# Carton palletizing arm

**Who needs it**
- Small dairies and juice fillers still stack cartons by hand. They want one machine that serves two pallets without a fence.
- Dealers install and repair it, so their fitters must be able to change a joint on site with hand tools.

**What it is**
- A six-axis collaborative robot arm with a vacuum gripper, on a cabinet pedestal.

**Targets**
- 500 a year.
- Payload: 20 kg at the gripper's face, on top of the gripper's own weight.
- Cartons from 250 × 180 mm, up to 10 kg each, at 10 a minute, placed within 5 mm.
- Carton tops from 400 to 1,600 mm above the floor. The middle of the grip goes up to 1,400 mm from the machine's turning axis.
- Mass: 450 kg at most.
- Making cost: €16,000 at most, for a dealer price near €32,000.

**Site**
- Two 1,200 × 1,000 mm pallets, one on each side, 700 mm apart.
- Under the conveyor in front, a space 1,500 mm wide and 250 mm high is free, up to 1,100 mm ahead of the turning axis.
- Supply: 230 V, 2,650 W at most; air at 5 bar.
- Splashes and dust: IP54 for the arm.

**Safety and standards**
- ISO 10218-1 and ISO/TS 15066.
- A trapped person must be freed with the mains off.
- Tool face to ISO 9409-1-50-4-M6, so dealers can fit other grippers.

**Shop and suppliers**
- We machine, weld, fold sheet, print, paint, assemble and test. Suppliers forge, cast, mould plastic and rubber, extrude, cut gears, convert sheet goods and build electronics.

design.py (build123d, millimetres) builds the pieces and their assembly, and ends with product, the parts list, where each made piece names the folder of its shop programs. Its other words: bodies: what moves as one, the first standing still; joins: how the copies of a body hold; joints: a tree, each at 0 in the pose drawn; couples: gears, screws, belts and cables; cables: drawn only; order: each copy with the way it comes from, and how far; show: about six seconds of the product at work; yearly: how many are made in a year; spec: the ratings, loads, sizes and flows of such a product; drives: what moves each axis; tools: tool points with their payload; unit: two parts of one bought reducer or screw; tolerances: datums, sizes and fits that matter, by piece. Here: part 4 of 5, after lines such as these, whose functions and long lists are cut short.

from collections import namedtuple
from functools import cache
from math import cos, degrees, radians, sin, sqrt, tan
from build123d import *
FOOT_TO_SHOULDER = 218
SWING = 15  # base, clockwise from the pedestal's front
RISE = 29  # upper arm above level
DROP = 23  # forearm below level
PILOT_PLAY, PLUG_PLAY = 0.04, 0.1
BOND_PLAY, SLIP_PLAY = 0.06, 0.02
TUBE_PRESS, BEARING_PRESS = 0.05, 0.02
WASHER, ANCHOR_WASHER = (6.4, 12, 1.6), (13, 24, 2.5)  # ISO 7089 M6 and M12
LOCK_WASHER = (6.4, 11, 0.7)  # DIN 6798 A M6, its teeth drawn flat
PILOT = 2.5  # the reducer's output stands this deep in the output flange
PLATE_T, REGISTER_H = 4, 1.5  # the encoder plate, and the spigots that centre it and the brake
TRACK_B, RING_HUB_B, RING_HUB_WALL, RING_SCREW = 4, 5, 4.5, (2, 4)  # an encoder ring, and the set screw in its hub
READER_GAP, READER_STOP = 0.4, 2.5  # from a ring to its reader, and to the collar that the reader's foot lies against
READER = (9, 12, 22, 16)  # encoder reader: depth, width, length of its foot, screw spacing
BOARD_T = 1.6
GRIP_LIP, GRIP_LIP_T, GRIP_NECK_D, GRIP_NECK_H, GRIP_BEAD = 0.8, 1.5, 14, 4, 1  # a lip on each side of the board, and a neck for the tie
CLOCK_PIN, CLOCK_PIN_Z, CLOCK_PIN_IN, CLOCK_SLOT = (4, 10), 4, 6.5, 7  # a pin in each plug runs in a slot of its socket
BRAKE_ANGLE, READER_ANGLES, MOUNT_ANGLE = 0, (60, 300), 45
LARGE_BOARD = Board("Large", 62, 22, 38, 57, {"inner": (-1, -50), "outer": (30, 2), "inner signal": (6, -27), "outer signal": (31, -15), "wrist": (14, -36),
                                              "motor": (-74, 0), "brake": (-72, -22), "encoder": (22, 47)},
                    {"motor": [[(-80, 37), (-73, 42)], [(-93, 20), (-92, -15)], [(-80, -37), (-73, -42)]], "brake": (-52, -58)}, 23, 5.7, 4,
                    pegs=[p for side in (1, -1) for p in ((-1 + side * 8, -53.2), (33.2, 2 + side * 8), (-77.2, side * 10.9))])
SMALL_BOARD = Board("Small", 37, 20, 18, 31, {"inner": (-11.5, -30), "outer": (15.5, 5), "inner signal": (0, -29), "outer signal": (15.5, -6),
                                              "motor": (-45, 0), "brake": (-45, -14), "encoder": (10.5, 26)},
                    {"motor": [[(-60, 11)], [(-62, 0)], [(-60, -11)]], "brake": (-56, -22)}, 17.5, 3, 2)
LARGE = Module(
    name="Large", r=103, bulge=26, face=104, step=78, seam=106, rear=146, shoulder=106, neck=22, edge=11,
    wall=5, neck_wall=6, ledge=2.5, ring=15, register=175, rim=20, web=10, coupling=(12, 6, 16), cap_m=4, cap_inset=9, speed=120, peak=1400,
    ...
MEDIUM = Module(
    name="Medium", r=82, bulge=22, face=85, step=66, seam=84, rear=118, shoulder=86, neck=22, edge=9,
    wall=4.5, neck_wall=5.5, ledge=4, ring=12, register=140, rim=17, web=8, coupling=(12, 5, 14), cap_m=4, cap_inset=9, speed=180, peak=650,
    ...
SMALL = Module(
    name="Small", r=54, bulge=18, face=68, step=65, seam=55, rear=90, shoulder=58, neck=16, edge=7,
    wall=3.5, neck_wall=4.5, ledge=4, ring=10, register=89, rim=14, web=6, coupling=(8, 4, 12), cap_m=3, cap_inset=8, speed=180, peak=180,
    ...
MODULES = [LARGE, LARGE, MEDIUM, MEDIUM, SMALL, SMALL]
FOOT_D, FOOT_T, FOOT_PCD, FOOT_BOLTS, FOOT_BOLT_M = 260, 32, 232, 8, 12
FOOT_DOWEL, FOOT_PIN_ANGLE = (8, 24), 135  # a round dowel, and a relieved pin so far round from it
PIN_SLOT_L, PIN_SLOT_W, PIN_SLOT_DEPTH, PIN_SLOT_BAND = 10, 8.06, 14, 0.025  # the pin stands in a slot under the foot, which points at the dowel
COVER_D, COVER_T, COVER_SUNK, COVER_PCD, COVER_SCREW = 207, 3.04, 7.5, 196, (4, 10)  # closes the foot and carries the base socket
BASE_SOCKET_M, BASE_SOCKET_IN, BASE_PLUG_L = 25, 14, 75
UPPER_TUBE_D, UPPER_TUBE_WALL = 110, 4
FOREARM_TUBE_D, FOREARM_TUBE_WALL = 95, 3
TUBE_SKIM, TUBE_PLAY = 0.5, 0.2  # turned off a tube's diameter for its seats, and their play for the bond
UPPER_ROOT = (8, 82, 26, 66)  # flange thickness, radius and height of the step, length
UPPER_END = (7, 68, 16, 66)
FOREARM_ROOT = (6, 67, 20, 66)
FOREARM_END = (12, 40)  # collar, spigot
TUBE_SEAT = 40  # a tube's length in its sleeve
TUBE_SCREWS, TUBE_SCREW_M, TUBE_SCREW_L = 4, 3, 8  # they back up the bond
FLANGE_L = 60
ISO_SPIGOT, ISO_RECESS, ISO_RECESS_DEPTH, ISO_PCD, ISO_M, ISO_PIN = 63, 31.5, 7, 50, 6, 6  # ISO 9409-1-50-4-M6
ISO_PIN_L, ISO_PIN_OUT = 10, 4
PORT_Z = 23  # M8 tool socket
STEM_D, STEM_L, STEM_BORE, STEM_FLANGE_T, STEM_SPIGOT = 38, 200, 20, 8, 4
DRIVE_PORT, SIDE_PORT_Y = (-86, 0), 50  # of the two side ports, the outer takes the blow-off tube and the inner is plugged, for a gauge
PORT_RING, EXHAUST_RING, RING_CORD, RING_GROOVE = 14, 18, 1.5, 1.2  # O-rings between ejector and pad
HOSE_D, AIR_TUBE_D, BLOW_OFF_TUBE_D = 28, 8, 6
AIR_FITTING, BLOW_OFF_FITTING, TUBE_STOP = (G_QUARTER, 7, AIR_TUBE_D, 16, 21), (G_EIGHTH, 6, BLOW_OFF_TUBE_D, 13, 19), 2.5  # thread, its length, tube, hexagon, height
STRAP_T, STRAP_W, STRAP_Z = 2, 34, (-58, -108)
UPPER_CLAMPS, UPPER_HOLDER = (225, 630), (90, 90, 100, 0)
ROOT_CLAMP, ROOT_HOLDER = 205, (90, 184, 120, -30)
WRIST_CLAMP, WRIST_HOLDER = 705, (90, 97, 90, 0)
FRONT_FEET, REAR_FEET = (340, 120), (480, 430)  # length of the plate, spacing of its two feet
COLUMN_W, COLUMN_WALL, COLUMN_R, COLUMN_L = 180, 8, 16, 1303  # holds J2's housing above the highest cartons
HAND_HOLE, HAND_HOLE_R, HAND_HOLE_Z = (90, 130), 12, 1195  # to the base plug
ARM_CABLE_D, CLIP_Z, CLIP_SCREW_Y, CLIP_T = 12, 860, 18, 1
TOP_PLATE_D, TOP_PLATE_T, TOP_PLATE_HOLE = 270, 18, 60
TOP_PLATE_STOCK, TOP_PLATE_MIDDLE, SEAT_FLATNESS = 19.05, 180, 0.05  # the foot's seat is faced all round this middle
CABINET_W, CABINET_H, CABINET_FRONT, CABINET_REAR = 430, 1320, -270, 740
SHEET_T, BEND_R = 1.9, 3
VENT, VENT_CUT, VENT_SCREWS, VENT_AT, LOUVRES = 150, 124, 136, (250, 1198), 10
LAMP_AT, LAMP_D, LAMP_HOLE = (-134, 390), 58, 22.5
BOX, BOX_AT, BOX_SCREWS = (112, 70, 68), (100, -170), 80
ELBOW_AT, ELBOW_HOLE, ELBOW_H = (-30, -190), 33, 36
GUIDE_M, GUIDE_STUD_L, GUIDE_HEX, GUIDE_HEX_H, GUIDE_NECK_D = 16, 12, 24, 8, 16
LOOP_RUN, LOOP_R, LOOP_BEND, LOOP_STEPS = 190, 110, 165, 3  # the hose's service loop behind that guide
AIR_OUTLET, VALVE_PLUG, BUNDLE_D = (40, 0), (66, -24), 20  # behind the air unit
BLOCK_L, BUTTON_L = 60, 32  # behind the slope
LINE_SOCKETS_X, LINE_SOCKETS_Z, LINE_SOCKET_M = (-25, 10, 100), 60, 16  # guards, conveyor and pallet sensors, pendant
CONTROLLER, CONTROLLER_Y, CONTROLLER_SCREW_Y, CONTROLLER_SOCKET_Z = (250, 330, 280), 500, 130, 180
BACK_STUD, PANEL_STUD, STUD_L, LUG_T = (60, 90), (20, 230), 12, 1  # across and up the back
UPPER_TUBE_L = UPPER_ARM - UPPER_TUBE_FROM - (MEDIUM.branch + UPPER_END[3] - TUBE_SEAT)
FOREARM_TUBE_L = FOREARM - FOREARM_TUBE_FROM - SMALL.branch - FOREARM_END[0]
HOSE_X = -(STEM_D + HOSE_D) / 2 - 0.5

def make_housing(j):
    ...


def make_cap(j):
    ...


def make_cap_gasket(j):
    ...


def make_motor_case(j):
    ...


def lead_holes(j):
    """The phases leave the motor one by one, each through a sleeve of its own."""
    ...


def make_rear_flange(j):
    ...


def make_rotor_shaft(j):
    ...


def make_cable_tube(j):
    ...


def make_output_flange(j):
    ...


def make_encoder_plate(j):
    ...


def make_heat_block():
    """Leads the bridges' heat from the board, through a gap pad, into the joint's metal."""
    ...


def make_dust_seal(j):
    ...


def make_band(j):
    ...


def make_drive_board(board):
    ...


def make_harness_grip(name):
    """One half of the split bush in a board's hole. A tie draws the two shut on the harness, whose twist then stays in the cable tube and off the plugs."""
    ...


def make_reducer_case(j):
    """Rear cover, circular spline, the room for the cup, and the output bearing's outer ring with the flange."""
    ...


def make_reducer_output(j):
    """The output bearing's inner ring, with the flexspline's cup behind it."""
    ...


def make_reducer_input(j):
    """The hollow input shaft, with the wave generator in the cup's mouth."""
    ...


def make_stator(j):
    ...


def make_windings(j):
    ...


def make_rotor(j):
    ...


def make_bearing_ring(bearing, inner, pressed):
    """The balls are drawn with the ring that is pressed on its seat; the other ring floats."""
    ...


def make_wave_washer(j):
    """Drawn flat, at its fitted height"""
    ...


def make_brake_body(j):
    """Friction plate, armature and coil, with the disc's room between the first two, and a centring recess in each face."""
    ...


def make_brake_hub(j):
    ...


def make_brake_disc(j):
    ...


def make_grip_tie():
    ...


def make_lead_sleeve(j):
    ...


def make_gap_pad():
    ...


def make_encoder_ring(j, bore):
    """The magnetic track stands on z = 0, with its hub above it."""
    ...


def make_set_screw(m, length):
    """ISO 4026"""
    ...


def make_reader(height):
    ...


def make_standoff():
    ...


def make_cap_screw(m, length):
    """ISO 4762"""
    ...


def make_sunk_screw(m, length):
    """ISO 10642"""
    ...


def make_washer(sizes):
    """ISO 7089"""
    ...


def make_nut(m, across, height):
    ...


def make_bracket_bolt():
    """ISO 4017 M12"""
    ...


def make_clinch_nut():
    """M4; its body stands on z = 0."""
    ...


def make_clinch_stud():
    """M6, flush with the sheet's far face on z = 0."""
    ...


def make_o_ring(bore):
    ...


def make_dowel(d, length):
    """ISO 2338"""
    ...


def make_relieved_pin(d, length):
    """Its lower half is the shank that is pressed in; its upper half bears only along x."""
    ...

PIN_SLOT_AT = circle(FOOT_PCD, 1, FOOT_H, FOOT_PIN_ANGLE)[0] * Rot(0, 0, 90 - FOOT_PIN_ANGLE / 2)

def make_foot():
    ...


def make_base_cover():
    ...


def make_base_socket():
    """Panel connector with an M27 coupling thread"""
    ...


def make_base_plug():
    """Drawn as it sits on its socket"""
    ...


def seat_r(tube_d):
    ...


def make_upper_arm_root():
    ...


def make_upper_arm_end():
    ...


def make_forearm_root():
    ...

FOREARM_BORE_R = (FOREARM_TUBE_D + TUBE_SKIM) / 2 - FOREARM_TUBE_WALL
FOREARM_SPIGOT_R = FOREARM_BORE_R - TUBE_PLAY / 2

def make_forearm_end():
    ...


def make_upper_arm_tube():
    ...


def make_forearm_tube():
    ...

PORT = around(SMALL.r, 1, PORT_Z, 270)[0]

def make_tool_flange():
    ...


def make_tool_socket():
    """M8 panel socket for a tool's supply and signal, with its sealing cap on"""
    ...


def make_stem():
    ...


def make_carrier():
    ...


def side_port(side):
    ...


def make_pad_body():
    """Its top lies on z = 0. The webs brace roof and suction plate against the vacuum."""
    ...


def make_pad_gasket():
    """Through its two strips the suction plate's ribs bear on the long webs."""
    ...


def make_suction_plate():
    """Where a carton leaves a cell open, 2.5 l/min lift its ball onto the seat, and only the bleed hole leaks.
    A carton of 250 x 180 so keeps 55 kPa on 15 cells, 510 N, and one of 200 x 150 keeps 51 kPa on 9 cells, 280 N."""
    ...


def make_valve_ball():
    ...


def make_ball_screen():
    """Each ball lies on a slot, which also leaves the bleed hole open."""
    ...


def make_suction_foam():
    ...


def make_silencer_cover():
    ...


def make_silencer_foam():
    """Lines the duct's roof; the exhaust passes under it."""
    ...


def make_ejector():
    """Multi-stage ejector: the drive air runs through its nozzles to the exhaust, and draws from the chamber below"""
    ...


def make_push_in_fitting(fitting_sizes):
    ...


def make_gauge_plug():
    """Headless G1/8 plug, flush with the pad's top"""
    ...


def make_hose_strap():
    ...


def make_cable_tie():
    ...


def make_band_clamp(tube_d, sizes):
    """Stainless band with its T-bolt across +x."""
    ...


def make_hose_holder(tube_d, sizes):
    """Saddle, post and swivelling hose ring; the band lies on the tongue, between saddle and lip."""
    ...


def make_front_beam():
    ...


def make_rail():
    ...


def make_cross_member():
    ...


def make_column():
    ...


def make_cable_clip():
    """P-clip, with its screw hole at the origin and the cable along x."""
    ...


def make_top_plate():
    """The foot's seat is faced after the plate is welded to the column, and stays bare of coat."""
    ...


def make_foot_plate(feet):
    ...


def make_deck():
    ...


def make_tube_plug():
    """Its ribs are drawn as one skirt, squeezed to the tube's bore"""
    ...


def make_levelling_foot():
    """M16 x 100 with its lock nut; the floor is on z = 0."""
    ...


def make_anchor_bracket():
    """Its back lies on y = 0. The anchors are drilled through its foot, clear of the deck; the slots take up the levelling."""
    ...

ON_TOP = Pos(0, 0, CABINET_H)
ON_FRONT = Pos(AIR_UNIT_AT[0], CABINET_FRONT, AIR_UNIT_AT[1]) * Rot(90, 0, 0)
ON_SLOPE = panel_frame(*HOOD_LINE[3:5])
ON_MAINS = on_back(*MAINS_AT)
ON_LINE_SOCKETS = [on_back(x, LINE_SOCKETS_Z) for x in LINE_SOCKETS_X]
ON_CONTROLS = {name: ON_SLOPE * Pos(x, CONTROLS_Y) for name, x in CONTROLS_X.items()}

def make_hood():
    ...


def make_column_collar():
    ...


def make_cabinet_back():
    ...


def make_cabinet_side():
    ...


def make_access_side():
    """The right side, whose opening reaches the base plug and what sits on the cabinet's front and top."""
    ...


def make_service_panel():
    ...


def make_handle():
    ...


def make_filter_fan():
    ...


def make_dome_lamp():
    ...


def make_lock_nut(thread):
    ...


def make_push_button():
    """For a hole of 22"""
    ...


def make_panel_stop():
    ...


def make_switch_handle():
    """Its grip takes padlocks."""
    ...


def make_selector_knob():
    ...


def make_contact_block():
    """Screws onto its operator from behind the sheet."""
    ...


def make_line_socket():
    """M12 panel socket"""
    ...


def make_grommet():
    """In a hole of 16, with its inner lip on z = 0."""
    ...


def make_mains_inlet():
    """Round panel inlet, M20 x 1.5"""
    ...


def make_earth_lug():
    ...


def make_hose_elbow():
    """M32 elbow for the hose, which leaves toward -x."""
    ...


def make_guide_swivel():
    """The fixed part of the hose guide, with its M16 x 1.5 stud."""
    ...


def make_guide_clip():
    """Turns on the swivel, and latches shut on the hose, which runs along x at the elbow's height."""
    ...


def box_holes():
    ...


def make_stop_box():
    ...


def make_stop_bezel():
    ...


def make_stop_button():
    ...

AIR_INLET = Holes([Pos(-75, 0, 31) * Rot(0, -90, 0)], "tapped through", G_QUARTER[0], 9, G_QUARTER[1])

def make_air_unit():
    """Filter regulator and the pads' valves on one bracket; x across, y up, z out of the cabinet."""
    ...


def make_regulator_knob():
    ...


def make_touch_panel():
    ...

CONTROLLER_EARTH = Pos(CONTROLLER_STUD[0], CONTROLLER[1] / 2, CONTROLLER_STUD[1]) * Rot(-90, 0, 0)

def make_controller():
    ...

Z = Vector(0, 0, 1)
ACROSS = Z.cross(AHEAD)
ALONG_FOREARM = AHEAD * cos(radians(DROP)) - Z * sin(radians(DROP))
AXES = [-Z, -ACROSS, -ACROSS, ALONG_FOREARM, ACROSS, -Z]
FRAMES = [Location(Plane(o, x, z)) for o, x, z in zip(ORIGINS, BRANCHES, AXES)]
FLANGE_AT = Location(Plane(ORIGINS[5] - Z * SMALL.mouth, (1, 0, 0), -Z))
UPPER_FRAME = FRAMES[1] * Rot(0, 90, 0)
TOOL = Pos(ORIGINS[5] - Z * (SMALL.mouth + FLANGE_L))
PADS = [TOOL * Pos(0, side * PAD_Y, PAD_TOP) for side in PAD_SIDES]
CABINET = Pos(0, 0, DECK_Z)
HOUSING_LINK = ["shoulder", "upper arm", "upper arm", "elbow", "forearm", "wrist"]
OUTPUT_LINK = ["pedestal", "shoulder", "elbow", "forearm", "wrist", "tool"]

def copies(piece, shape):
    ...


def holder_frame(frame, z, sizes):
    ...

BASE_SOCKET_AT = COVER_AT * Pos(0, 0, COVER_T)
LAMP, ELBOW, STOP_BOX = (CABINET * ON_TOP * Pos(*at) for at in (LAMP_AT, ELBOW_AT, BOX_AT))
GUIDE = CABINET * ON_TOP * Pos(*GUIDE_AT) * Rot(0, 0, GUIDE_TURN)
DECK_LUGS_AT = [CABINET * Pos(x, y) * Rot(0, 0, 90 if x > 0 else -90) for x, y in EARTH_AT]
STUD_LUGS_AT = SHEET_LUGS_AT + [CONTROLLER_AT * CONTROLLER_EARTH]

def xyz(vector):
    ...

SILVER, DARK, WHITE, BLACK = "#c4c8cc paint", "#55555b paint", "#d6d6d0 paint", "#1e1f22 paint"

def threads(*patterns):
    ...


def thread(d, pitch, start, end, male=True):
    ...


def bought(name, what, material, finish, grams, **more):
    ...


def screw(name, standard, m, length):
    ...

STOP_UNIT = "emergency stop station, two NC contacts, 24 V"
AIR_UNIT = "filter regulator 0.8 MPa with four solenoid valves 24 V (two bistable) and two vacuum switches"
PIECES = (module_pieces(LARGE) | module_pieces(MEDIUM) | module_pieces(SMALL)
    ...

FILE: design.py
          | bought("Brake release button", "push button 22 mm, hold to run, two NO contacts, 24 V", "PA6", "black plastic", 20, threads=thread(22, 1.5, 0, -BUTTON_L))
          | bought("Button nut", "lock nut M22 x 1.5", "PA6", "black plastic", 3, threads=thread(22, 1.5, 0, -5, False))
          | bought("Line socket", "circular connector M12 A, 12 pins, panel M16 x 1.5, 30 V", "brass", "nickel", 22, threads=thread(LINE_SOCKET_M, 1.5, 0, -14))
          | bought("Line socket nut", "lock nut M16 x 1.5", "PA6", "black plastic", 2, threads=thread(LINE_SOCKET_M, 1.5, 0, -5, False))
          | bought("Grommet", "push-in rubber cable bush for a 16 mm hole", "rubber", "black rubber", 1)
          | bought("Mains inlet", "round power inlet, 3 poles, 250 V 16 A, panel M20 x 1.5", "PA6", "black plastic", 14, threads=thread(20, 1.5, 0, -22))
          | bought("Earth lug", "crimp lug M6 for 2.5 mm2 earth wire", "copper", "tin", 2) | screw("Earth screw", "ISO4762", 6, 8)
          | bought("Earth washer", "serrated lock washer DIN 6798 A M6", "spring steel", "zinc steel", 0.4)
          | bought("Inlet nut", "lock nut M20 x 1.5", "PA6", "black plastic", 3, threads=thread(20, 1.5, 0, -5, False))
          | bought("Stop box", STOP_UNIT, "aluminium", BLACK, 380, threads=threads(box_holes())) | bought("Stop bezel", STOP_UNIT, "aluminium", "aluminium", 20)
          | bought("Emergency stop button", STOP_UNIT, "PA6", "#d8262c plastic", 10)
          | bought("Air unit", AIR_UNIT, "aluminium", "aluminium", 1100, threads=threads(AIR_INLET)) | bought("Regulator knob", AIR_UNIT, "acetal", "black plastic", 30)
          | bought("Controller", "robot controller with 16 A circuit breaker, two-channel safety relay, safety-rated monitor of six joint positions, contactors, brake shunt, fused outputs, standby supply for brake release and M6 earth stud, 230 V in, 48 V 45 A and 24 V 5 A out",
                   "steel", "dark grey paint", 16000,
                   threads=[{"male": True, "d": 6, "pitch": 1, "from": xyz(CONTROLLER_EARTH.position), "to": xyz((CONTROLLER_EARTH * Pos(0, 0, STUD_L)).position)}])
          | screw("Fan screw", "ISO10642", 4, 16) | screw("Panel screw", "ISO10642", 4, 12) | screw("Cabinet screw", "ISO4762", 4, 8) | screw("Controller screw", "ISO4762", 6, 10) | screw("Lip screw", "ISO4762", 6, 8))

# ================================================================ cables and hoses
# Rails and what hangs on them:
#   230 V 16 A   mains inlet -> main switch -> controller (breaker); earth wires from the inlet to the deck, and from there to the controller's stud, the cabinet and the service panels
#   48 V 45 A    drives: controller, through its fuse and two contactors -> base connector -> two 4 mm2 wires a pole from board to board, J1 to J4;
#                on to J5 and J6 through the 7 A fuse of J4's wrist outlet, in 1 mm2; it ends at J6
#   48 V 1 A     logic: controller, fused, with a standby battery -> signal cable (with the CAN pair) -> each board's converters
#   48 V 2 A     brakes: controller, fused, through two contacts of the safety relay -> signal cable -> each coil and its low-side MOSFET, and the only pull-up of
#                each board's gate drivers; the drives' rail can't feed it
#   48 V 10 mA   torque enable: safety relay -> signal cable -> the gates that let each board's PWM through
#   24 V 1 A     tool: a current-limited port of the controller, with its IO-Link line -> signal cable -> tool socket
#   24 V 5 A     controller -> lamp, touch panel, stop and reset buttons, both fans (left in, right out), air unit and the three line sockets, each on a lead of its own
#   24 V standby controller's battery, live with the mains off -> joint selector and brake release button
#   each joint   its drive board -> motor (three MOSFET half bridges), brake, both encoders (3.3 V, SPI)
#                phase current at rated and at peak torque, r.m.s.: large 26 and 52 A, medium 22 and 38 A, small 7 and 14 A
#   stops        both stop buttons, and guard door, scanner and pendant at their sockets, two channels each, and the controller's monitor of joint positions -> safety relay, which opens both contactors, the torque enable
#                and the brakes' rail, whatever the processors do; the bistable valves keep the vacuum on, and only the reset button restarts
#   release      with the mains on, the drives carry the arm while it is led by hand. Without them, while the button is held, the standby battery feeds the brakes' rail, and the
#                selected joint's brake opens. With the torque enable low its board shorts the motor, 1 N m s at the shoulder and 0.5 at the elbow, so the laden tool
#                sinks at 0.1 m/s at most, can be hoisted off a person, and stops when the button is let go
#   air 0.5 MPa  air unit, set to leave the ejectors 0.4 -> four tubes in the hose -> ejector and blow-off port of each pad; the vacuum switches read through the blow-off tubes
# The four air tubes are one bundle up to the hose's end
# The plugs of each harness pass its cable tubes, whose bores are 31, 22 and 12
BEND_RADIUS = 3.15  # in diameters
SIGNAL_D, CONTROL_D, MAINS_D, EARTH_D = 2, 5, 8, 3.5
HARNESS_SIGNAL_D, SIGNAL_PLUG_H = 4, 10
PLUG_DEPTH = 1  # a lead ends this far above its board
BOW, TWIST_STEPS = 9, 5  # the wires of a plug's far row bow out round the near row; a harness twists along its cable tube
RED, BLUE = "#b02a20 rubber", "#24408c rubber"
CABINET_LEADS_X = {"lamp": -100, "left fan": -60, "touch panel": -20, "stop": 20, "right fan": 60, "valves": 100}  # on top of the controller


def on(body, frame, *points):
    return [(body, (frame * Pos(*p)).position) for p in points]


def laid(d, finish, way):
    """A cable along straight runs between the corners of its way, with round bends."""
    points = [p for _, p in way]
    runs = [(b - a).normalized() for a, b in zip(points, points[1:])]
    through = [(*way[0], runs[0])]
    for (body, corner), before, after in zip(way[1:], runs, runs[1:]):
        back = BEND_RADIUS * d * tan(radians(before.get_angle(after)) / 2)
        through += [(body, corner - before * back, before), (body, corner + after * back, after)]
    through.append((*way[-1], runs[-1]))
    apart = [step for step, following in zip(through, through[1:]) if (step[1] - following[1]).length > 1] + through[-1:]
    return {"d": d, "finish": finish, "through": [[body, xyz(p), xyz(way)] for body, p, way in apart]}


def hung(d, finish, way):
    """A hose that hangs freely; a third item on a point is the way that a holder or fitting gives it."""
    points = [step[1] for step in way]
    free = lambda k: ((points[k] - points[k - 1]).normalized() + (points[k + 1] - points[k]).normalized()).normalized()
    return {"d": d, "finish": finish, "through": [[step[0], xyz(step[1]), xyz(step[2] if step[2:] else free(k))] for k, step in enumerate(way)]}


def held(body, frame, sign=1):
    return [(body, frame.position, Plane(frame).z_dir * sign)]


# One wire of a harness: its contact in the power plug (none for the signal cable) and its seat in the bundle, each as (ahead, to the left) on its way from the socket
Strand = namedtuple("Strand", "d finish contact seat")


def arm_strands(board):
    """Two wires a pole and the signal cable, in a ring of five."""
    half, ring = board.pitch / 2, Vector(-board.wire / 2 / sin(radians(36)), 0)
    return [Strand(board.wire, finish, Vector(row * half, side * half), ring.rotate(Axis.Z, -side * turn))
            for side, finish in ((1, RED), (-1, BLUE)) for row, turn in ((-1, 72), (1, 144))] + [Strand(HARNESS_SIGNAL_D, "black rubber", None, ring)]


def wrist_strands(board):
    """One wire a pole, side by side on the signal cable."""
    r = board.wire / 2
    signal = Vector(-r, 0)
    ahead = sqrt((HARNESS_SIGNAL_D / 2 + r) ** 2 - r ** 2)
    return [Strand(board.wire, finish, Vector(0, side * board.pitch / 2), signal + Vector(ahead, side * r))
            for side, finish in ((1, RED), (-1, BLUE))] + [Strand(HARNESS_SIGNAL_D, "black rubber", None, signal)]


def over_board(j, socket, to, d, plug_h=SIGNAL_PLUG_H, by=()):
    """Up through a plug, and across above the parts."""
    face = j.z_board - BOARD_T
    top = face - plug_h - BEND_RADIUS * d
    return [(x, -y, z) for (x, y, *_), z in [(socket, face - PLUG_DEPTH), *[(point, top) for point in (socket, *by, to)]]]

def leaving(k, way, strand, hand=1, socket=None):
    """From a socket of joint k to its branch (the outer way), or through its grip and cable tube (the inner way). hand: -1 for the harness's other end."""
    j, turn, (d, _, contact, seat) = MODULES[k], 0 if way == "outer" else 90, strand
    laid_out = lambda v: Vector(v.X, hand * v.Y).rotate(Axis.Z, turn)
    to = laid_out(seat) + Vector(j.riser if way == "outer" else 0, 0)
    if contact is None:
        points = over_board(j, j.board.sockets[f"{way} signal"], to, d)
    else:
        start = Vector(j.board.sockets[socket or way]) + laid_out(contact)
        bow = [(start + to) / 2 + laid_out(Vector(0, BOW if contact.Y > 0 else -BOW))] if contact.X < 0 else []
        points = over_board(j, start, to, d, j.board.plug_h, bow)
    if way == "outer":
        return on(HOUSING_LINK[k], FRAMES[k], *points, (to.X, -to.Y, -seat.X))
    branch = {1: 0, 2: 3, 3: 4, 4: 5}.get(k)  # the joint whose branch this cable tube leads into
    twist = 0 if branch is None else Plane(FRAMES[k]).y_dir.get_signed_angle(AXES[branch], AXES[k])
    rear = j.z_board + 2 * GRIP_LIP_T
    tube = [Vector(to.X, -to.Y, rear + (j.tube_top - rear) * n / TWIST_STEPS).rotate(Axis.Z, twist * n / TWIST_STEPS) for n in range(TWIST_STEPS + 1)]
    return on(HOUSING_LINK[k], FRAMES[k], *points, *tube[:2]) + on(OUTPUT_LINK[k], FRAMES[k], *tube[2:])


def harness(k):
    """Power wires and signal cable from the joint before, or from the base socket, to the board of joint k."""
    board, cables = MODULES[k].board, []
    for strand in arm_strands(board) if k < 4 else wrist_strands(board):
        end = leaving(k, "inner" if k < 2 else "outer", strand)[::-1]
        if k == 0:
            start = [("pedestal", end[0][1] + AXES[0] * (FOOT_TO_SHOULDER - COVER_SUNK + COVER_T - BASE_SOCKET_IN - LARGE.tube_top))]
        else:
            start = leaving(k - 1, "outer" if k < 3 else "inner", strand, -1, "wrist" if k == 4 else None)
        cables.append(laid(strand.d, strand.finish, start + end))
    return cables


def phase_leads(j):
    """From each contact of the motor's plug round the board's edge and through its phase's sleeve to the windings."""
    board, z, ways = j.board, j.z_brake - BEND_RADIUS * j.board.wire, []
    for row, risers, hole in zip((1, 0, -1), board.risers["motor"], lead_holes(j).places):
        middle, contacts = Vector(hole.position.X, hole.position.Y), len(risers)
        beside = [Vector(x, -y) for x, y in risers]
        for n, riser in enumerate(risers):
            contact = Vector(board.sockets["motor"]) + Vector(n - (contacts - 1) / 2, row) * board.pitch
            x, y, _ = middle + (beside[n] - beside[n - 1]).normalized() * board.wire / 2 if contacts > 1 else middle
            ways.append([*over_board(j, contact, riser, board.wire, board.plug_h), (riser[0], -riser[1], z), (x, y, z), (x, y, j.z_stack - j.motor.tall)])
    return ways


def module_leads(k):
    j, lead = MODULES[k], lambda d, finish, *points: laid(d, finish, on(HOUSING_LINK[k], FRAMES[k], *points))
    sockets, (bx, by), z_coil = j.board.sockets, j.board.risers["brake"], j.z_plate + 4
    coil = Vector(bx, -by).normalized() * j.brake.od / 2
    leads = [lead(j.board.wire, "orange rubber", *way) for way in phase_leads(j)]
    leads.append(lead(SIGNAL_D, "red rubber", *over_board(j, sockets["brake"], (bx, by), SIGNAL_D), (bx, -by, z_coil), (coil.X, coil.Y, z_coil)))
    for angle, side in zip(READER_ANGLES, (-1, 1)):
        way, z = Vector(1, 0).rotate(Axis.Z, angle), j.z_deck - 5
        riser, reader = way * (j.board.r + 4), way * (j.ring_d / 2 + READER_GAP + READER[0])
        socket = (sockets["encoder"][0], side * sockets["encoder"][1])
        leads.append(lead(SIGNAL_D, "grey rubber", *over_board(j, socket, (riser.X, -riser.Y), SIGNAL_D), (riser.X, riser.Y, z), (reader.X, reader.Y, z)))
    return leads


def cabinet_lead(name, z, *way):
    """From the controller's top up to height z, and on along its way."""
    x, y = CABINET_LEADS_X[name], CONTROLLER_Y - 100
    return laid(CONTROL_D, "grey rubber", on("pedestal", CABINET, (x, y, CONTROLLER[2]), (x, y, z), *way))


def cabinet_leads():
    spot = lambda frame, *p: tuple((frame * Pos(*p)).position)
    fan_x, fan_y, fan_z = CABINET_W / 2 - 45, VENT_AT[0] + VENT_CUT / 2 - 10, VENT_AT[1] - VENT_CUT / 2 + 10
    valve, air, panel = spot(ON_FRONT, *VALVE_PLUG, 0), spot(ON_FRONT, *AIR_OUTLET, 20), spot(ON_SLOPE, CABINET_LEADS_X["touch panel"], 0, -200)
    inlet, earth = spot(ON_MAINS, 0, 0, -22), lambda *way: laid(EARTH_D, "#9ab020 rubber", on("pedestal", CABINET, *way))
    lug, to_back, to_door, to_side, to_case, back, door, side_door, case = (spot(CABINET.inverse() * at, 0, 19, 2.5) for at in DECK_LUGS_AT + STUD_LUGS_AT)
    rear, column, block = CONTROLLER_Y + CONTROLLER[1] / 2, COLUMN_W / 2 + CLIP_T + ARM_CABLE_D / 2, SHEET_T + BLOCK_L
    behind = lambda name, depth, x=0: [spot(ON_CONTROLS[name], x, 0, -z) for z in (130, depth)]
    lead = lambda d, finish, *way: laid(d, finish, on("pedestal", CABINET, *way))
    return [cabinet_lead("lamp", 1160, (*LAMP_AT, 1220), (*LAMP_AT, CABINET_H - 22)),
            *[cabinet_lead(name, 1040, (side * 110, fan_y, fan_z), (side * fan_x, fan_y, fan_z)) for name, side in (("left fan", -1), ("right fan", 1))],
            cabinet_lead("touch panel", 960, panel, spot(ON_SLOPE, CABINET_LEADS_X["touch panel"], 0, -36)),
            cabinet_lead("stop", 860, (175, 150, 960), (175, -120, 1110), (*BOX_AT, 1220), (*BOX_AT, CABINET_H + 30)),
            cabinet_lead("valves", valve[2], (valve[0], 120, valve[2]), valve),
            *[lead(CONTROL_D, "grey rubber", (x, 580, CONTROLLER[2]), (x, 580, 860), *behind(name, depth))
              for name, x, depth in (("joint selector", -70, block), ("brake release", -20, BUTTON_L), ("reset", 40, BUTTON_L), ("panel stop", 100, block))],
            *[lead(CONTROL_D, "grey rubber", spot(at, 0, 0, -14), (at.position.X, rear, LINE_SOCKETS_Z)) for at in ON_LINE_SOCKETS],
            lead(MAINS_D, "black rubber", inlet, (inlet[0], rear + 20, inlet[2]), (inlet[0], rear + 20, 710), (-152, 600, 880), *behind("main switch", block, -10)),
            lead(MAINS_D, "black rubber", (-110, 540, CONTROLLER[2]), (-110, 540, 860), *behind("main switch", block, 10)),
            lead(ARM_CABLE_D, "black rubber", spot(CABINET.inverse() * BASE_SOCKET_AT, 0, 0, BASE_PLUG_L), (0, 0, HAND_HOLE_Z - 25), (140, 0, HAND_HOLE_Z - 25), (140, 0, 1060), (column, 0, 950),
                 (column, 0, CONTROLLER_SOCKET_Z), (column, 160, CONTROLLER_SOCKET_Z), (0, 230, CONTROLLER_SOCKET_Z), (0, CONTROLLER_Y - CONTROLLER[1] / 2 - 30, CONTROLLER_SOCKET_Z)),
            earth(to_side, (70, *to_side[1:]), (70, to_side[1], 60), (185, 130, 60), (185, side_door[1], 560), (*side_door[:2], 740), side_door),
            earth((inlet[0] + 6, *inlet[1:]), (inlet[0] + 6, lug[1], inlet[2]), (-75, lug[1], inlet[2]), (-75, lug[1], lug[2]), lug),
            earth(to_case, (case[0], *to_case[1:]), (case[0], to_case[1], 110), (*case[:2], 140), case),
            earth(to_back, (back[0], *to_back[1:]), (*back[:2], 40), back),
            earth(to_door, (-50, *to_door[1:]), (-50, to_door[1], 150), (*door[:2], 170), door),
            laid(BUNDLE_D, "#3a6fd0 plastic", on("pedestal", CABINET, air, (air[0], ELBOW_AT[1], air[2]), (air[0], ELBOW_AT[1], 860), (*ELBOW_AT, 1110), (*ELBOW_AT, CABINET_H + 20)))]


def ring(frame, z, sizes):
    return holder_frame(frame, z, sizes) * Pos(sizes[2], 0, 0) * Rot(sizes[3], 0, 0)


def service_loop():
    """Through the guide, back over the cabinet's top and round toward the shoulder: the slack that J1 winds round the foot on its way to the clockwise end."""
    clip, along = GUIDE * Pos(0, 0, ELBOW_H), Rot(0, 90, 0)
    bend = [clip * Pos(LOOP_RUN, -LOOP_R) * Rot(0, 0, -LOOP_BEND * k / LOOP_STEPS) * Pos(0, LOOP_R) for k in range(LOOP_STEPS + 1)]
    return [step for at in (clip, *bend[:-1]) for step in held("pedestal", at * along)] + held("shoulder", bend[-1] * along)


HOSE_END = TOOL * Pos(HOSE_X, 0, STRAP_Z[1] - STRAP_W / 2 - 2)
HOSE = hung(HOSE_D, "#4a4a4e plastic",
            held("pedestal", ELBOW * Pos(-HOSE_D / 2, 0, ELBOW_H) * Rot(0, -90, 0)) + held("pedestal", ELBOW * Pos(-50, 0, ELBOW_H) * Rot(0, -90, 0))
            + on("pedestal", CABINET * ON_TOP, (-165, -135, 42), (-190, 0, 50)) + service_loop() + on("shoulder", CABINET * ON_TOP, (230, 200, 68))
            + on("upper arm", UPPER_FRAME, (-20, 10, -200), (0, 115, -140), (0, 158, -15), (0, 128, 110))
            + held("upper arm", ring(UPPER_FRAME, UPPER_CLAMPS[0], UPPER_HOLDER)) + held("upper arm", ring(UPPER_FRAME, UPPER_CLAMPS[1], UPPER_HOLDER))
            + on("elbow", FRAMES[3], (185, -10, -140), (136, 38, -116), (62, 88, -62), (5, 106, -25), (-58, 100, 30), (-98, 70, 90))
            + held("forearm", ring(FRAMES[3], ROOT_CLAMP, ROOT_HOLDER))
            + on("forearm", FRAMES[3], (-116, -28, 270), (-101, -22, 365), (-67, 8, 460), (-33, 50, 550)) + held("forearm", ring(FRAMES[3], WRIST_CLAMP, WRIST_HOLDER))
            + on("forearm", FRAMES[3], (-52, 76, 785), (-104, 53, 840), (-142, 20, 900)) + on("wrist", TOOL, (-252, 73, 59), (-222, 41, 22), (-180, 16, 4))
            + on("tool", TOOL, (-125, -3, 3), (-80, -8, 16), (-46, -5, 10))
            + held("tool", TOOL * Pos(HOSE_X, 0, STRAP_Z[0] + STRAP_W / 2 + 6), -1) + held("tool", HOSE_END, -1))
AIR_TUBE_WAYS = [  # pad, port, diameter, its place in the hose, and its loop
    (1, DRIVE_PORT, AIR_TUBE_D, (4.5, 4.5), [(-50, 30, -186), (-36, 66, -146), (-36, 112, -108), (-58, 164, -96)]),
    (1, side_port(1), BLOW_OFF_TUBE_D, (-4.5, 4.5), [(-62, 26, -190), (-56, 70, -160), (-50, 124, -102), (-64, 204, -92)]),
    (0, DRIVE_PORT, AIR_TUBE_D, (4.5, -4.5), [(-58, -34, -186), (-50, -76, -180), (-40, -112, -134), (-50, -152, -88)]),
    (0, side_port(-1), BLOW_OFF_TUBE_D, (-4.5, -4.5), [(-84, -28, -190), (-158, -88, -196), (-146, -144, -152), (-112, -204, -128)])]
AIR_TUBES = [hung(d, "#eeeee6 plastic", held("tool", HOSE_END * Pos(*start), -1) + on("tool", TOOL, *loop)
                  + held("tool", PADS[pad] * Pos(*port, 30), -1) + held("tool", PADS[pad] * Pos(*port, TUBE_STOP), -1)) for pad, port, d, start, loop in AIR_TUBE_WAYS]
TOOL_LEAD = laid(HARNESS_SIGNAL_D, "black rubber", leaving(5, "inner", Strand(HARNESS_SIGNAL_D, "black rubber", None, Vector()))[:3] + on("tool", FLANGE_AT, (0, 0, PORT_Z)) + on("tool", FLANGE_AT * PORT, (0, 0, -10)))
CABLES = [cable for k in range(6) for cable in harness(k) + module_leads(k)] + [TOOL_LEAD] + cabinet_leads() + [HOSE] + AIR_TUBES

if __name__ == "__main__":
    assembly = Compound(children=[
        *copies("Large housing", make_housing(LARGE)),  # Large housing
        *copies("Large cap", make_cap(LARGE)),  # Large cap
        *copies("Large cap gasket", make_cap_gasket(LARGE)),  # Large cap gasket
        *copies("Large band", make_band(LARGE)),  # Large band
        *copies("Large dust seal", make_dust_seal(LARGE)),  # Large dust seal
        *copies("Large output flange", make_output_flange(LARGE)),  # Large output flange
        *copies("Large cable tube", make_cable_tube(LARGE)),  # Large cable tube
        *copies("Large motor case", make_motor_case(LARGE)),  # Large motor case
        *copies("Large rear flange", make_rear_flange(LARGE)),  # Large rear flange
        *copies("Large rotor shaft", make_rotor_shaft(LARGE)),  # Large rotor shaft
        *copies("Large encoder plate", make_encoder_plate(LARGE)),  # Large encoder plate
        *copies("Large reducer case", make_reducer_case(LARGE)),  # Large reducer case
        *copies("Large reducer output", make_reducer_output(LARGE)),  # Large reducer output
        *copies("Large reducer input", make_reducer_input(LARGE)),  # Large reducer input
        *copies("Large stator", make_stator(LARGE)),  # Large stator
        *copies("Large windings", make_windings(LARGE)),  # Large windings
        *copies("Large rotor", make_rotor(LARGE)),  # Large rotor
        *copies("Large bearing inner ring", make_bearing_ring(LARGE.bearing, inner=True, pressed=True)),  # Large bearing inner ring
        *copies("Large bearing outer ring", make_bearing_ring(LARGE.bearing, inner=False, pressed=False)),  # Large bearing outer ring
        *copies("Large wave washer", make_wave_washer(LARGE)),  # Large wave washer
        *copies("Large brake", make_brake_body(LARGE)),  # Large brake
        *copies("Large brake disc", make_brake_disc(LARGE)),  # Large brake disc
        *copies("Large brake hub", make_brake_hub(LARGE)),  # Large brake hub
        *copies("Large tube bearing inner ring", make_bearing_ring(LARGE.tube_bearing, inner=True, pressed=False)),  # Large tube bearing inner ring
        *copies("Large tube bearing outer ring", make_bearing_ring(LARGE.tube_bearing, inner=False, pressed=True)),  # Large tube bearing outer ring
        *copies("Large lead sleeve", make_lead_sleeve(LARGE)),  # Large lead sleeve
        *copies("Large motor encoder ring", make_encoder_ring(LARGE, LARGE.motor_ring_bore)),  # Large motor encoder ring
        *copies("Large output encoder ring", make_encoder_ring(LARGE, LARGE.output_ring_bore)),  # Large output encoder ring
        *copies("Large motor encoder reader", make_reader(TRACK_B + 2.5)),  # Large motor encoder reader
        *copies("Large output encoder reader", make_reader(2 * TRACK_B + 4)),  # Large output encoder reader
        *copies("Large reducer screw", make_cap_screw(LARGE.gear.m, LARGE.gear_screw)),  # Large reducer screw, thread lock
        *copies("Large output screw", make_cap_screw(LARGE.gear.out_m, LARGE.output_screw)),  # Large output screw, thread lock
        *copies("Large rotor screw", make_cap_screw(LARGE.gear.in_m, LARGE.hub_screw)),  # Large rotor screw, thread lock
        *copies("Large rear flange screw", make_cap_screw(*LARGE.rear_screws[1:])),  # Large rear flange screw, thread lock
        *copies("Large brake screw", make_cap_screw(LARGE.brake.m, LARGE.brake.screw)),  # Large brake screw, thread lock
        *copies("Large cap screw", make_cap_screw(LARGE.cap_m, 12)),  # Large cap screw
        *copies("Large coupling screw", make_sunk_screw(*LARGE.coupling[1:])),  # Large coupling screw, thread lock
        *copies("Medium housing", make_housing(MEDIUM)),  # Medium housing
        *copies("Medium cap", make_cap(MEDIUM)),  # Medium cap
        *copies("Medium cap gasket", make_cap_gasket(MEDIUM)),  # Medium cap gasket
        *copies("Medium band", make_band(MEDIUM)),  # Medium band
        *copies("Medium dust seal", make_dust_seal(MEDIUM)),  # Medium dust seal
        *copies("Medium output flange", make_output_flange(MEDIUM)),  # Medium output flange
        *copies("Medium cable tube", make_cable_tube(MEDIUM)),  # Medium cable tube
        *copies("Medium motor case", make_motor_case(MEDIUM)),  # Medium motor case
        *copies("Medium rear flange", make_rear_flange(MEDIUM)),  # Medium rear flange
        *copies("Medium rotor shaft", make_rotor_shaft(MEDIUM)),  # Medium rotor shaft
        *copies("Medium encoder plate", make_encoder_plate(MEDIUM)),  # Medium encoder plate
        *copies("Medium reducer case", make_reducer_case(MEDIUM)),  # Medium reducer case
        *copies("Medium reducer output", make_reducer_output(MEDIUM)),  # Medium reducer output
        *copies("Medium reducer input", make_reducer_input(MEDIUM)),  # Medium reducer input
        *copies("Medium stator", make_stator(MEDIUM)),  # Medium stator
        *copies("Medium windings", make_windings(MEDIUM)),  # Medium windings
        *copies("Medium rotor", make_rotor(MEDIUM)),  # Medium rotor
        *copies("Medium bearing inner ring", make_bearing_ring(MEDIUM.bearing, inner=True, pressed=True)),  # Medium bearing inner ring
        *copies("Medium bearing outer ring", make_bearing_ring(MEDIUM.bearing, inner=False, pressed=False)),  # Medium bearing outer ring
        *copies("Medium wave washer", make_wave_washer(MEDIUM)),  # Medium wave washer
        *copies("Medium brake", make_brake_body(MEDIUM)),  # Medium brake
        *copies("Medium brake disc", make_brake_disc(MEDIUM)),  # Medium brake disc
        *copies("Medium brake hub", make_brake_hub(MEDIUM)),  # Medium brake hub
        *copies("Medium tube bearing inner ring", make_bearing_ring(MEDIUM.tube_bearing, inner=True, pressed=False)),  # Medium tube bearing inner ring
        *copies("Medium tube bearing outer ring", make_bearing_ring(MEDIUM.tube_bearing, inner=False, pressed=True)),  # Medium tube bearing outer ring
        *copies("Medium lead sleeve", make_lead_sleeve(MEDIUM)),  # Medium lead sleeve
        *copies("Medium motor encoder ring", make_encoder_ring(MEDIUM, MEDIUM.motor_ring_bore)),  # Medium motor encoder ring
        *copies("Medium output encoder ring", make_encoder_ring(MEDIUM, MEDIUM.output_ring_bore)),  # Medium output encoder ring
        *copies("Medium motor encoder reader", make_reader(TRACK_B + 2.5)),  # Medium motor encoder reader
        *copies("Medium output encoder reader", make_reader(2 * TRACK_B + 4)),  # Medium output encoder reader
        *copies("Medium reducer screw", make_cap_screw(MEDIUM.gear.m, MEDIUM.gear_screw)),  # Medium reducer screw, thread lock
        *copies("Medium output screw", make_cap_screw(MEDIUM.gear.out_m, MEDIUM.output_screw)),  # Medium output screw, thread lock
        *copies("Medium rotor screw", make_cap_screw(MEDIUM.gear.in_m, MEDIUM.hub_screw)),  # Medium rotor screw, thread lock
        *copies("Medium rear flange screw", make_cap_screw(*MEDIUM.rear_screws[1:])),  # Medium rear flange screw, thread lock
        *copies("Medium brake screw", make_cap_screw(MEDIUM.brake.m, MEDIUM.brake.screw)),  # Medium brake screw, thread lock
        *copies("Medium cap screw", make_cap_screw(MEDIUM.cap_m, 12)),  # Medium cap screw
        *copies("Medium coupling screw", make_sunk_screw(*MEDIUM.coupling[1:])),  # Medium coupling screw, thread lock
        *copies("Small housing", make_housing(SMALL)),  # Small housing
        *copies("Small cap", make_cap(SMALL)),  # Small cap
        *copies("Small cap gasket", make_cap_gasket(SMALL)),  # Small cap gasket
        *copies("Small band", make_band(SMALL)),  # Small band
        *copies("Small dust seal", make_dust_seal(SMALL)),  # Small dust seal
        *copies("Small output flange", make_output_flange(SMALL)),  # Small output flange
        *copies("Small cable tube", make_cable_tube(SMALL)),  # Small cable tube
        *copies("Small motor case", make_motor_case(SMALL)),  # Small motor case
        *copies("Small rear flange", make_rear_flange(SMALL)),  # Small rear flange
        *copies("Small rotor shaft", make_rotor_shaft(SMALL)),  # Small rotor shaft
        *copies("Small encoder plate", make_encoder_plate(SMALL)),  # Small encoder plate
        *copies("Small reducer case", make_reducer_case(SMALL)),  # Small reducer case
        *copies("Small reducer output", make_reducer_output(SMALL)),  # Small reducer output
        *copies("Small reducer input", make_reducer_input(SMALL)),  # Small reducer input
        *copies("Small stator", make_stator(SMALL)),  # Small stator
        *copies("Small windings", make_windings(SMALL)),  # Small windings
        *copies("Small rotor", make_rotor(SMALL)),  # Small rotor
        *copies("Small bearing inner ring", make_bearing_ring(SMALL.bearing, inner=True, pressed=True)),  # Small bearing inner ring
        *copies("Small bearing outer ring", make_bearing_ring(SMALL.bearing, inner=False, pressed=False)),  # Small bearing outer ring
        *copies("Small wave washer", make_wave_washer(SMALL)),  # Small wave washer
        *copies("Small brake", make_brake_body(SMALL)),  # Small brake
        *copies("Small brake disc", make_brake_disc(SMALL)),  # Small brake disc
        *copies("Small brake hub", make_brake_hub(SMALL)),  # Small brake hub
        *copies("Small tube bearing inner ring", make_bearing_ring(SMALL.tube_bearing, inner=True, pressed=False)),  # Small tube bearing inner ring
        *copies("Small tube bearing outer ring", make_bearing_ring(SMALL.tube_bearing, inner=False, pressed=True)),  # Small tube bearing outer ring
        *copies("Small lead sleeve", make_lead_sleeve(SMALL)),  # Small lead sleeve
        *copies("Small motor encoder ring", make_encoder_ring(SMALL, SMALL.motor_ring_bore)),  # Small motor encoder ring
        *copies("Small output encoder ring", make_encoder_ring(SMALL, SMALL.output_ring_bore)),  # Small output encoder ring
        *copies("Small motor encoder reader", make_reader(TRACK_B + 2.5)),  # Small motor encoder reader
        *copies("Small output encoder reader", make_reader(2 * TRACK_B + 4)),  # Small output encoder reader
        *copies("Small reducer screw", make_cap_screw(SMALL.gear.m, SMALL.gear_screw)),  # Small reducer screw, thread lock
        *copies("Small output screw", make_cap_screw(SMALL.gear.out_m, SMALL.output_screw)),  # Small output screw, thread lock
        *copies("Small rotor screw", make_cap_screw(SMALL.gear.in_m, SMALL.hub_screw)),  # Small rotor screw, thread lock
        *copies("Small rear flange screw", make_cap_screw(*SMALL.rear_screws[1:])),  # Small rear flange screw, thread lock
        *copies("Small brake screw", make_cap_screw(SMALL.brake.m, SMALL.brake.screw)),  # Small brake screw, thread lock
        *copies("Small cap screw", make_cap_screw(SMALL.cap_m, 12)),  # Small cap screw
        *copies("Small coupling screw", make_sunk_screw(*SMALL.coupling[1:])),  # Small coupling screw, thread lock
        *copies("Large drive board", make_drive_board(LARGE_BOARD)),  # Large drive board
        *copies("Small drive board", make_drive_board(SMALL_BOARD)),  # Small drive board
        *copies("Standoff", make_standoff()),  # Standoff
        *copies("Foot", make_foot()),  # Foot
        *copies("Upper arm root", make_upper_arm_root()),  # Upper arm root
        *copies("Upper arm tube", make_upper_arm_tube()),  # Upper arm tube
        *copies("Upper arm end", make_upper_arm_end()),  # Upper arm end
        *copies("Forearm root", make_forearm_root()),  # Forearm root
        *copies("Forearm tube", make_forearm_tube()),  # Forearm tube
        *copies("Forearm end", make_forearm_end()),  # Forearm end
        *copies("Tool flange", make_tool_flange()),  # Tool flange
        *copies("Tool socket", make_tool_socket()),  # Tool socket
        *copies("Stem", make_stem()),  # Stem
        *copies("Carrier", make_carrier()),  # Carrier
        *copies("Pad body", make_pad_body()),  # Pad body
        *copies("Pad gasket", make_pad_gasket()),  # Pad gasket
        *copies("Suction plate", make_suction_plate()),  # Suction plate
        *copies("Valve ball", make_valve_ball()),  # Valve ball
        *copies("Ball screen", make_ball_screen()),  # Ball screen
        *copies("Suction foam", make_suction_foam()),  # Suction foam
        *copies("Silencer cover", make_silencer_cover()),  # Silencer cover
        *copies("Silencer foam", make_silencer_foam()),  # Silencer foam
        *copies("Ejector", make_ejector()),  # Ejector
        *copies("Push-in fitting", make_push_in_fitting(AIR_FITTING)),  # Push-in fitting
        *copies("Blow-off fitting", make_push_in_fitting(BLOW_OFF_FITTING)),  # Blow-off fitting
        *copies("Gauge plug", make_gauge_plug()),  # Gauge plug
        *copies("Hose strap", make_hose_strap()),  # Hose strap
        *copies("Cable tie", make_cable_tie()),  # Cable tie
        *copies("Front beam", make_front_beam()),  # Front beam
        *copies("Rail", make_rail()),  # Rail
        *copies("Cross member", make_cross_member()),  # Cross member
        *copies("Heat block", make_heat_block()),  # Heat block
        *copies("Gap pad", make_gap_pad()),  # Gap pad
        *copies("Column collar", make_column_collar()),  # Column collar
        *copies("Clinch nut", make_clinch_nut()),  # Clinch nut
        *copies("Deck", make_deck()),  # Deck
        *copies("Column", make_column()),  # Column
        *copies("Top plate", make_top_plate()),  # Top plate
        *copies("Levelling foot", make_levelling_foot()),  # Levelling foot
        *copies("Tube plug", make_tube_plug()),  # Tube plug
        *copies("Cabinet back", make_cabinet_back()),  # Cabinet back
        *copies("Cabinet side", make_cabinet_side()),  # Cabinet side
        *copies("Service panel", make_service_panel()),  # Service panel
        *copies("Filter fan", make_filter_fan()),  # Filter fan
        *copies("Touch panel", make_touch_panel()),  # Touch panel
        *copies("Dome lamp", make_dome_lamp()),  # Dome lamp
        *copies("Hose elbow", make_hose_elbow()),  # Hose elbow
        *copies("Hose guide swivel", make_guide_swivel()),  # Hose guide swivel
        *copies("Hose guide clip", make_guide_clip()),  # Hose guide clip
        *copies("Hose guide nut", make_lock_nut(GUIDE_M)),  # Hose guide nut
        *copies("Large harness grip", make_harness_grip("Large harness grip")),  # Large harness grip
        *copies("Forearm harness grip", make_harness_grip("Forearm harness grip")),  # Forearm harness grip
        *copies("Small harness grip", make_harness_grip("Small harness grip")),  # Small harness grip
        *copies("Tool lead grip", make_harness_grip("Tool lead grip")),  # Tool lead grip
        *copies("Grip tie", make_grip_tie()),  # Grip tie
        *copies("Ring screw", make_set_screw(*RING_SCREW)),  # Ring screw, thread lock
        *copies("Clocking pin", make_dowel(*CLOCK_PIN)),  # Clocking pin
        *copies("Foot pin", make_relieved_pin(*FOOT_DOWEL)),  # Foot pin
        *copies("Stem pin", make_relieved_pin(ISO_PIN - SLIP_PLAY, ISO_PIN_L)),  # Stem pin
        *copies("Base cover", make_base_cover()),  # Base cover
        *copies("Cover screw", make_cap_screw(*COVER_SCREW)),  # Cover screw, thread lock
        *copies("Base socket", make_base_socket()),  # Base socket
        *copies("Base socket nut", make_lock_nut(BASE_SOCKET_M)),  # Base socket nut
        *copies("Base plug", make_base_plug()),  # Base plug
        *copies("Cable clip", make_cable_clip()),  # Cable clip
        *copies("Clip screw", make_cap_screw(6, 10)),  # Clip screw
        *copies("Anchor bracket", make_anchor_bracket()),  # Anchor bracket
        *copies("Weld nut", make_nut(12, 19, 10)),  # Weld nut
        *copies("Bracket washer", make_washer(ANCHOR_WASHER)),  # Bracket washer
        *copies("Bracket bolt", make_bracket_bolt()),  # Bracket bolt
        *copies("Cabinet access side", make_access_side()),  # Cabinet access side
        *copies("Handle", make_handle()),  # Handle
        *copies("Handle screw", make_cap_screw(5, 10)),  # Handle screw
        *copies("Main switch handle", make_switch_handle()),  # Main switch handle
        *copies("Main switch", make_contact_block()),  # Main switch
        *copies("Panel stop button", make_panel_stop()),  # Panel stop button
        *copies("Panel stop contacts", make_contact_block()),  # Panel stop contacts
        *copies("Joint selector knob", make_selector_knob()),  # Joint selector knob
        *copies("Joint selector", make_contact_block()),  # Joint selector
        *copies("Reset button", make_push_button()),  # Reset button
        *copies("Brake release button", make_push_button()),  # Brake release button
        *copies("Button nut", make_lock_nut(22)),  # Button nut
        *copies("Line socket", make_line_socket()),  # Line socket
        *copies("Line socket nut", make_lock_nut(LINE_SOCKET_M)),  # Line socket nut
        *copies("Grommet", make_grommet()),  # Grommet
        *copies("Mains inlet", make_mains_inlet()),  # Mains inlet
        *copies("Earth lug", make_earth_lug()),  # Earth lug
        *copies("Stop box", make_stop_box()),  # Stop box
        *copies("Stop bezel", make_stop_bezel()),  # Stop bezel
        *copies("Air unit", make_air_unit()),  # Air unit
        *copies("Regulator knob", make_regulator_knob()),  # Regulator knob
        *copies("Controller", make_controller()),  # Controller

        *copies("Front foot plate", make_foot_plate(FRONT_FEET)),  # Front foot plate
        *copies("Rear foot plate", make_foot_plate(REAR_FEET)),  # Rear foot plate
        *copies("Pad washer", make_washer(WASHER)),  # Pad washer
        *copies("Port O-ring", make_o_ring(PORT_RING)),  # Port O-ring
        *copies("Exhaust O-ring", make_o_ring(EXHAUST_RING)),  # Exhaust O-ring
        *copies("Earth stud", make_clinch_stud()),  # Earth stud
        *copies("Earth washer", make_washer(LOCK_WASHER)),  # Earth washer
        *copies("Earth nut", make_nut(6, 10, 5.2)),  # Earth nut
        *copies("Cabinet hood", make_hood()),  # Cabinet hood
        *copies("Emergency stop button", make_stop_button()),  # Emergency stop button
        *copies("Upper arm band clamp", make_band_clamp(UPPER_TUBE_D, UPPER_HOLDER)),  # Upper arm band clamp
        *copies("Upper arm hose holder", make_hose_holder(UPPER_TUBE_D, UPPER_HOLDER)),  # Upper arm hose holder
        *copies("Elbow band clamp", make_band_clamp(FOREARM_TUBE_D, ROOT_HOLDER)),  # Elbow band clamp
        *copies("Elbow hose holder", make_hose_holder(FOREARM_TUBE_D, ROOT_HOLDER)),  # Elbow hose holder
        *copies("Wrist band clamp", make_band_clamp(FOREARM_TUBE_D, WRIST_HOLDER)),  # Wrist band clamp
        *copies("Wrist hose holder", make_hose_holder(FOREARM_TUBE_D, WRIST_HOLDER)),  # Wrist hose holder
        *copies("Lamp nut", make_lock_nut(22)),  # Lamp nut
        *copies("Elbow nut", make_lock_nut(32)),  # Elbow nut
        *copies("Inlet nut", make_lock_nut(20)),  # Inlet nut
        *copies("Foot dowel", make_dowel(*FOOT_DOWEL)),  # Foot dowel
        *copies("Tool dowel", make_dowel(ISO_PIN, ISO_PIN_L)),  # Tool dowel
        *copies("Reader screw", make_cap_screw(2.5, 6)),  # Reader screw, thread lock
        *copies("Board screw", make_cap_screw(3, 6)),  # Board screw, thread lock
        *copies("Foot washer", make_washer(ANCHOR_WASHER)),  # Foot washer
        *copies("Foot bolt", make_cap_screw(FOOT_BOLT_M, 50)),  # Foot bolt, thread lock
        *copies("Stem screw", make_cap_screw(6, 16)),  # Stem screw, thread lock
        *copies("Pad screw", make_cap_screw(6, 20)),  # Pad screw, thread lock
        *copies("Ejector screw", make_cap_screw(4, 20)),  # Ejector screw, thread lock
        *copies("Cabinet screw", make_cap_screw(4, 8)),  # Cabinet screw
        *copies("Controller screw", make_cap_screw(6, 10)),  # Controller screw
        *copies("Lip screw", make_cap_screw(6, 8)),  # Lip screw
        *copies("Earth screw", make_cap_screw(6, 8)),  # Earth screw
        *copies("Tube screw", make_sunk_screw(TUBE_SCREW_M, TUBE_SCREW_L)),  # Tube screw, thread lock
        *copies("Plate screw", make_sunk_screw(4, 20)),  # Plate screw, thread lock
        *copies("Silencer screw", make_sunk_screw(3, 25)),  # Silencer screw, thread lock
        *copies("Fan screw", make_sunk_screw(4, 16)),  # Fan screw
        *copies("Panel screw", make_sunk_screw(4, 12)),  # Panel screw
        *copies("Heat block screw", make_sunk_screw(3, 20)),  # Heat block screw, thread lock
    ])

# The ranges are the bare arm's, measured from the pose as drawn. The service loop gives the hose the whole of J1's range.
# The controller's zones keep arm and tool off the cabinet and each other, and elbow and wrist within the hose's slack.
BEND = RISE + DROP
RANGES = [[SWING - 180, SWING + 180], [-120 - (90 - RISE), 140 - (90 - RISE)], [-160 - BEND, 160 - BEND], [-180, 180], [-180 - (90 - DROP), 180 - (90 - DROP)], [-180, 180]]
TURNS = [Z, ACROSS, ACROSS, ALONG_FOREARM, ACROSS, Z]


def banded(*features):
    """Each feature is a diameter, a height on it and its band on the size as drawn."""
    return {"general": "ISO 2768-mK", "features": [{"at": [round(d / 2, 4), 0, round(z, 2)], "size": band} for d, z, band in features]}


def plug_band(j, z):
    return 2 * j.socket_r - PLUG_PLAY, z, "js8"


def socket_band(j):
    return 2 * j.socket_r, j.neck - 3, "JS8"


def close_bands(j):
    """Every pilot, seat and journal of a joint."""
    gear, motor, rear, tube, close = j.gear, j.motor, j.bearing, j.tube_bearing, [-0.009, 0.009]
    z_rear, z_tube = j.z_bearing - rear.width / 2, j.z_shaft_end + tube.width / 2
    housing = banded((j.register, j.z_seat - j.ring / 2, "JS8"))
    housing["features"].append({"at": [j.shoulder + 3, j.socket_r, 0], "size": "JS8"})
    return {f"{j.name} housing": housing,
            f"{j.name} rotor shaft": banded((gear.in_d + SLIP_PLAY, j.z_input + 1, "H7"), (motor.bore - BOND_PLAY, j.z_rotor - 4, "js7"), (rear.bore + 0.01, z_rear, close),
                                            (rear.bore - 1 + j.press, j.z_brake - 6, close), (j.motor_ring_bore - SLIP_PLAY, j.z_motor_ring - 4, close), (tube.od - BEARING_PRESS, z_tube, close)),
            f"{j.name} rear flange": banded((rear.od + SLIP_PLAY, z_rear, [-0.01, 0.01]), (j.case_bore - PILOT_PLAY, j.z_case + 0.8, "js7"), (rear.od, j.z_brake - 0.6, "js7")),
            f"{j.name} motor case": banded((j.cup.od + PILOT_PLAY, j.z_gear - 8, "JS7"), (motor.od + BOND_PLAY, j.z_stack + 8, "JS7"), (j.case_bore, j.z_case + 1.5, "JS7"),
                                           (j.register - PLUG_PLAY, j.z_seat - 4, "js8")),
            f"{j.name} encoder plate": banded((j.ring_d + 2 * READER_STOP, PLATE_T + 0.6, "js7"), (j.ring_d + 2 * READER_STOP, -0.6, "js7")),
            f"{j.name} cable tube": banded((tube.bore + TUBE_PRESS, j.tube_top - 3, close), (tube.bore - SLIP_PLAY, z_tube, close), (j.output_ring_bore - SLIP_PLAY, j.z_output_ring - 4, close)),
            f"{j.name} output flange": banded((gear.out_d + PILOT_PLAY, 1.5, "JS7"), (tube.bore, PILOT + 3, "H7"), plug_band(j, j.neck - 3))}


def seat_band(tube_d, z):
    return 2 * seat_r(tube_d), z, "js8"


def sleeve_band(tube_d, mouth):
    return 2 * seat_r(tube_d) + TUBE_PLAY, mouth - TUBE_SEAT / 4, "JS8"


def foot_bands():
    """The socket, and both flanks of the pin's slot."""
    bands = banded(socket_band(LARGE))
    bands["features"] += [{"at": xyz((PIN_SLOT_AT * Pos(0, side * PIN_SLOT_W / 2, -PIN_SLOT_DEPTH / 2)).position), "place": PIN_SLOT_BAND} for side in (1, -1)]
    return bands


# Each of the four bonded seats keeps 0.15 to 0.25 of play.
LINK_BANDS = {"Foot": foot_bands(),
              "Upper arm root": banded(plug_band(LARGE, 3 - LARGE.neck), sleeve_band(UPPER_TUBE_D, UPPER_ROOT[3])),
              "Upper arm tube": banded(seat_band(UPPER_TUBE_D, TUBE_SEAT / 4), seat_band(UPPER_TUBE_D, UPPER_TUBE_L - TUBE_SEAT / 4)),
              "Upper arm end": banded(plug_band(MEDIUM, 3 - MEDIUM.neck), sleeve_band(UPPER_TUBE_D, UPPER_END[3])),
              "Forearm root": banded(socket_band(MEDIUM), sleeve_band(FOREARM_TUBE_D, MEDIUM.neck + FOREARM_ROOT[3])),
              "Forearm tube": banded(seat_band(FOREARM_TUBE_D, TUBE_SEAT / 4), (2 * FOREARM_BORE_R, FOREARM_TUBE_L - TUBE_SEAT / 4, "JS8")),
              "Forearm end": banded(plug_band(SMALL, 3 - SMALL.neck), (2 * FOREARM_SPIGOT_R, FOREARM_END[0] + TUBE_SEAT / 4, "js8")),
              "Tool flange": banded(socket_band(SMALL), (ISO_RECESS + 0.02, FLANGE_L - 3, "JS7")), "Stem": banded((ISO_RECESS - 0.02, STEM_SPIGOT / 2, "js7")),
              "Top plate": {"general": "ISO 2768-mK", "features": [{"at": [FOOT_PCD / 2, 0, TOP_PLATE_T], "place": SEAT_FLATNESS}]}}
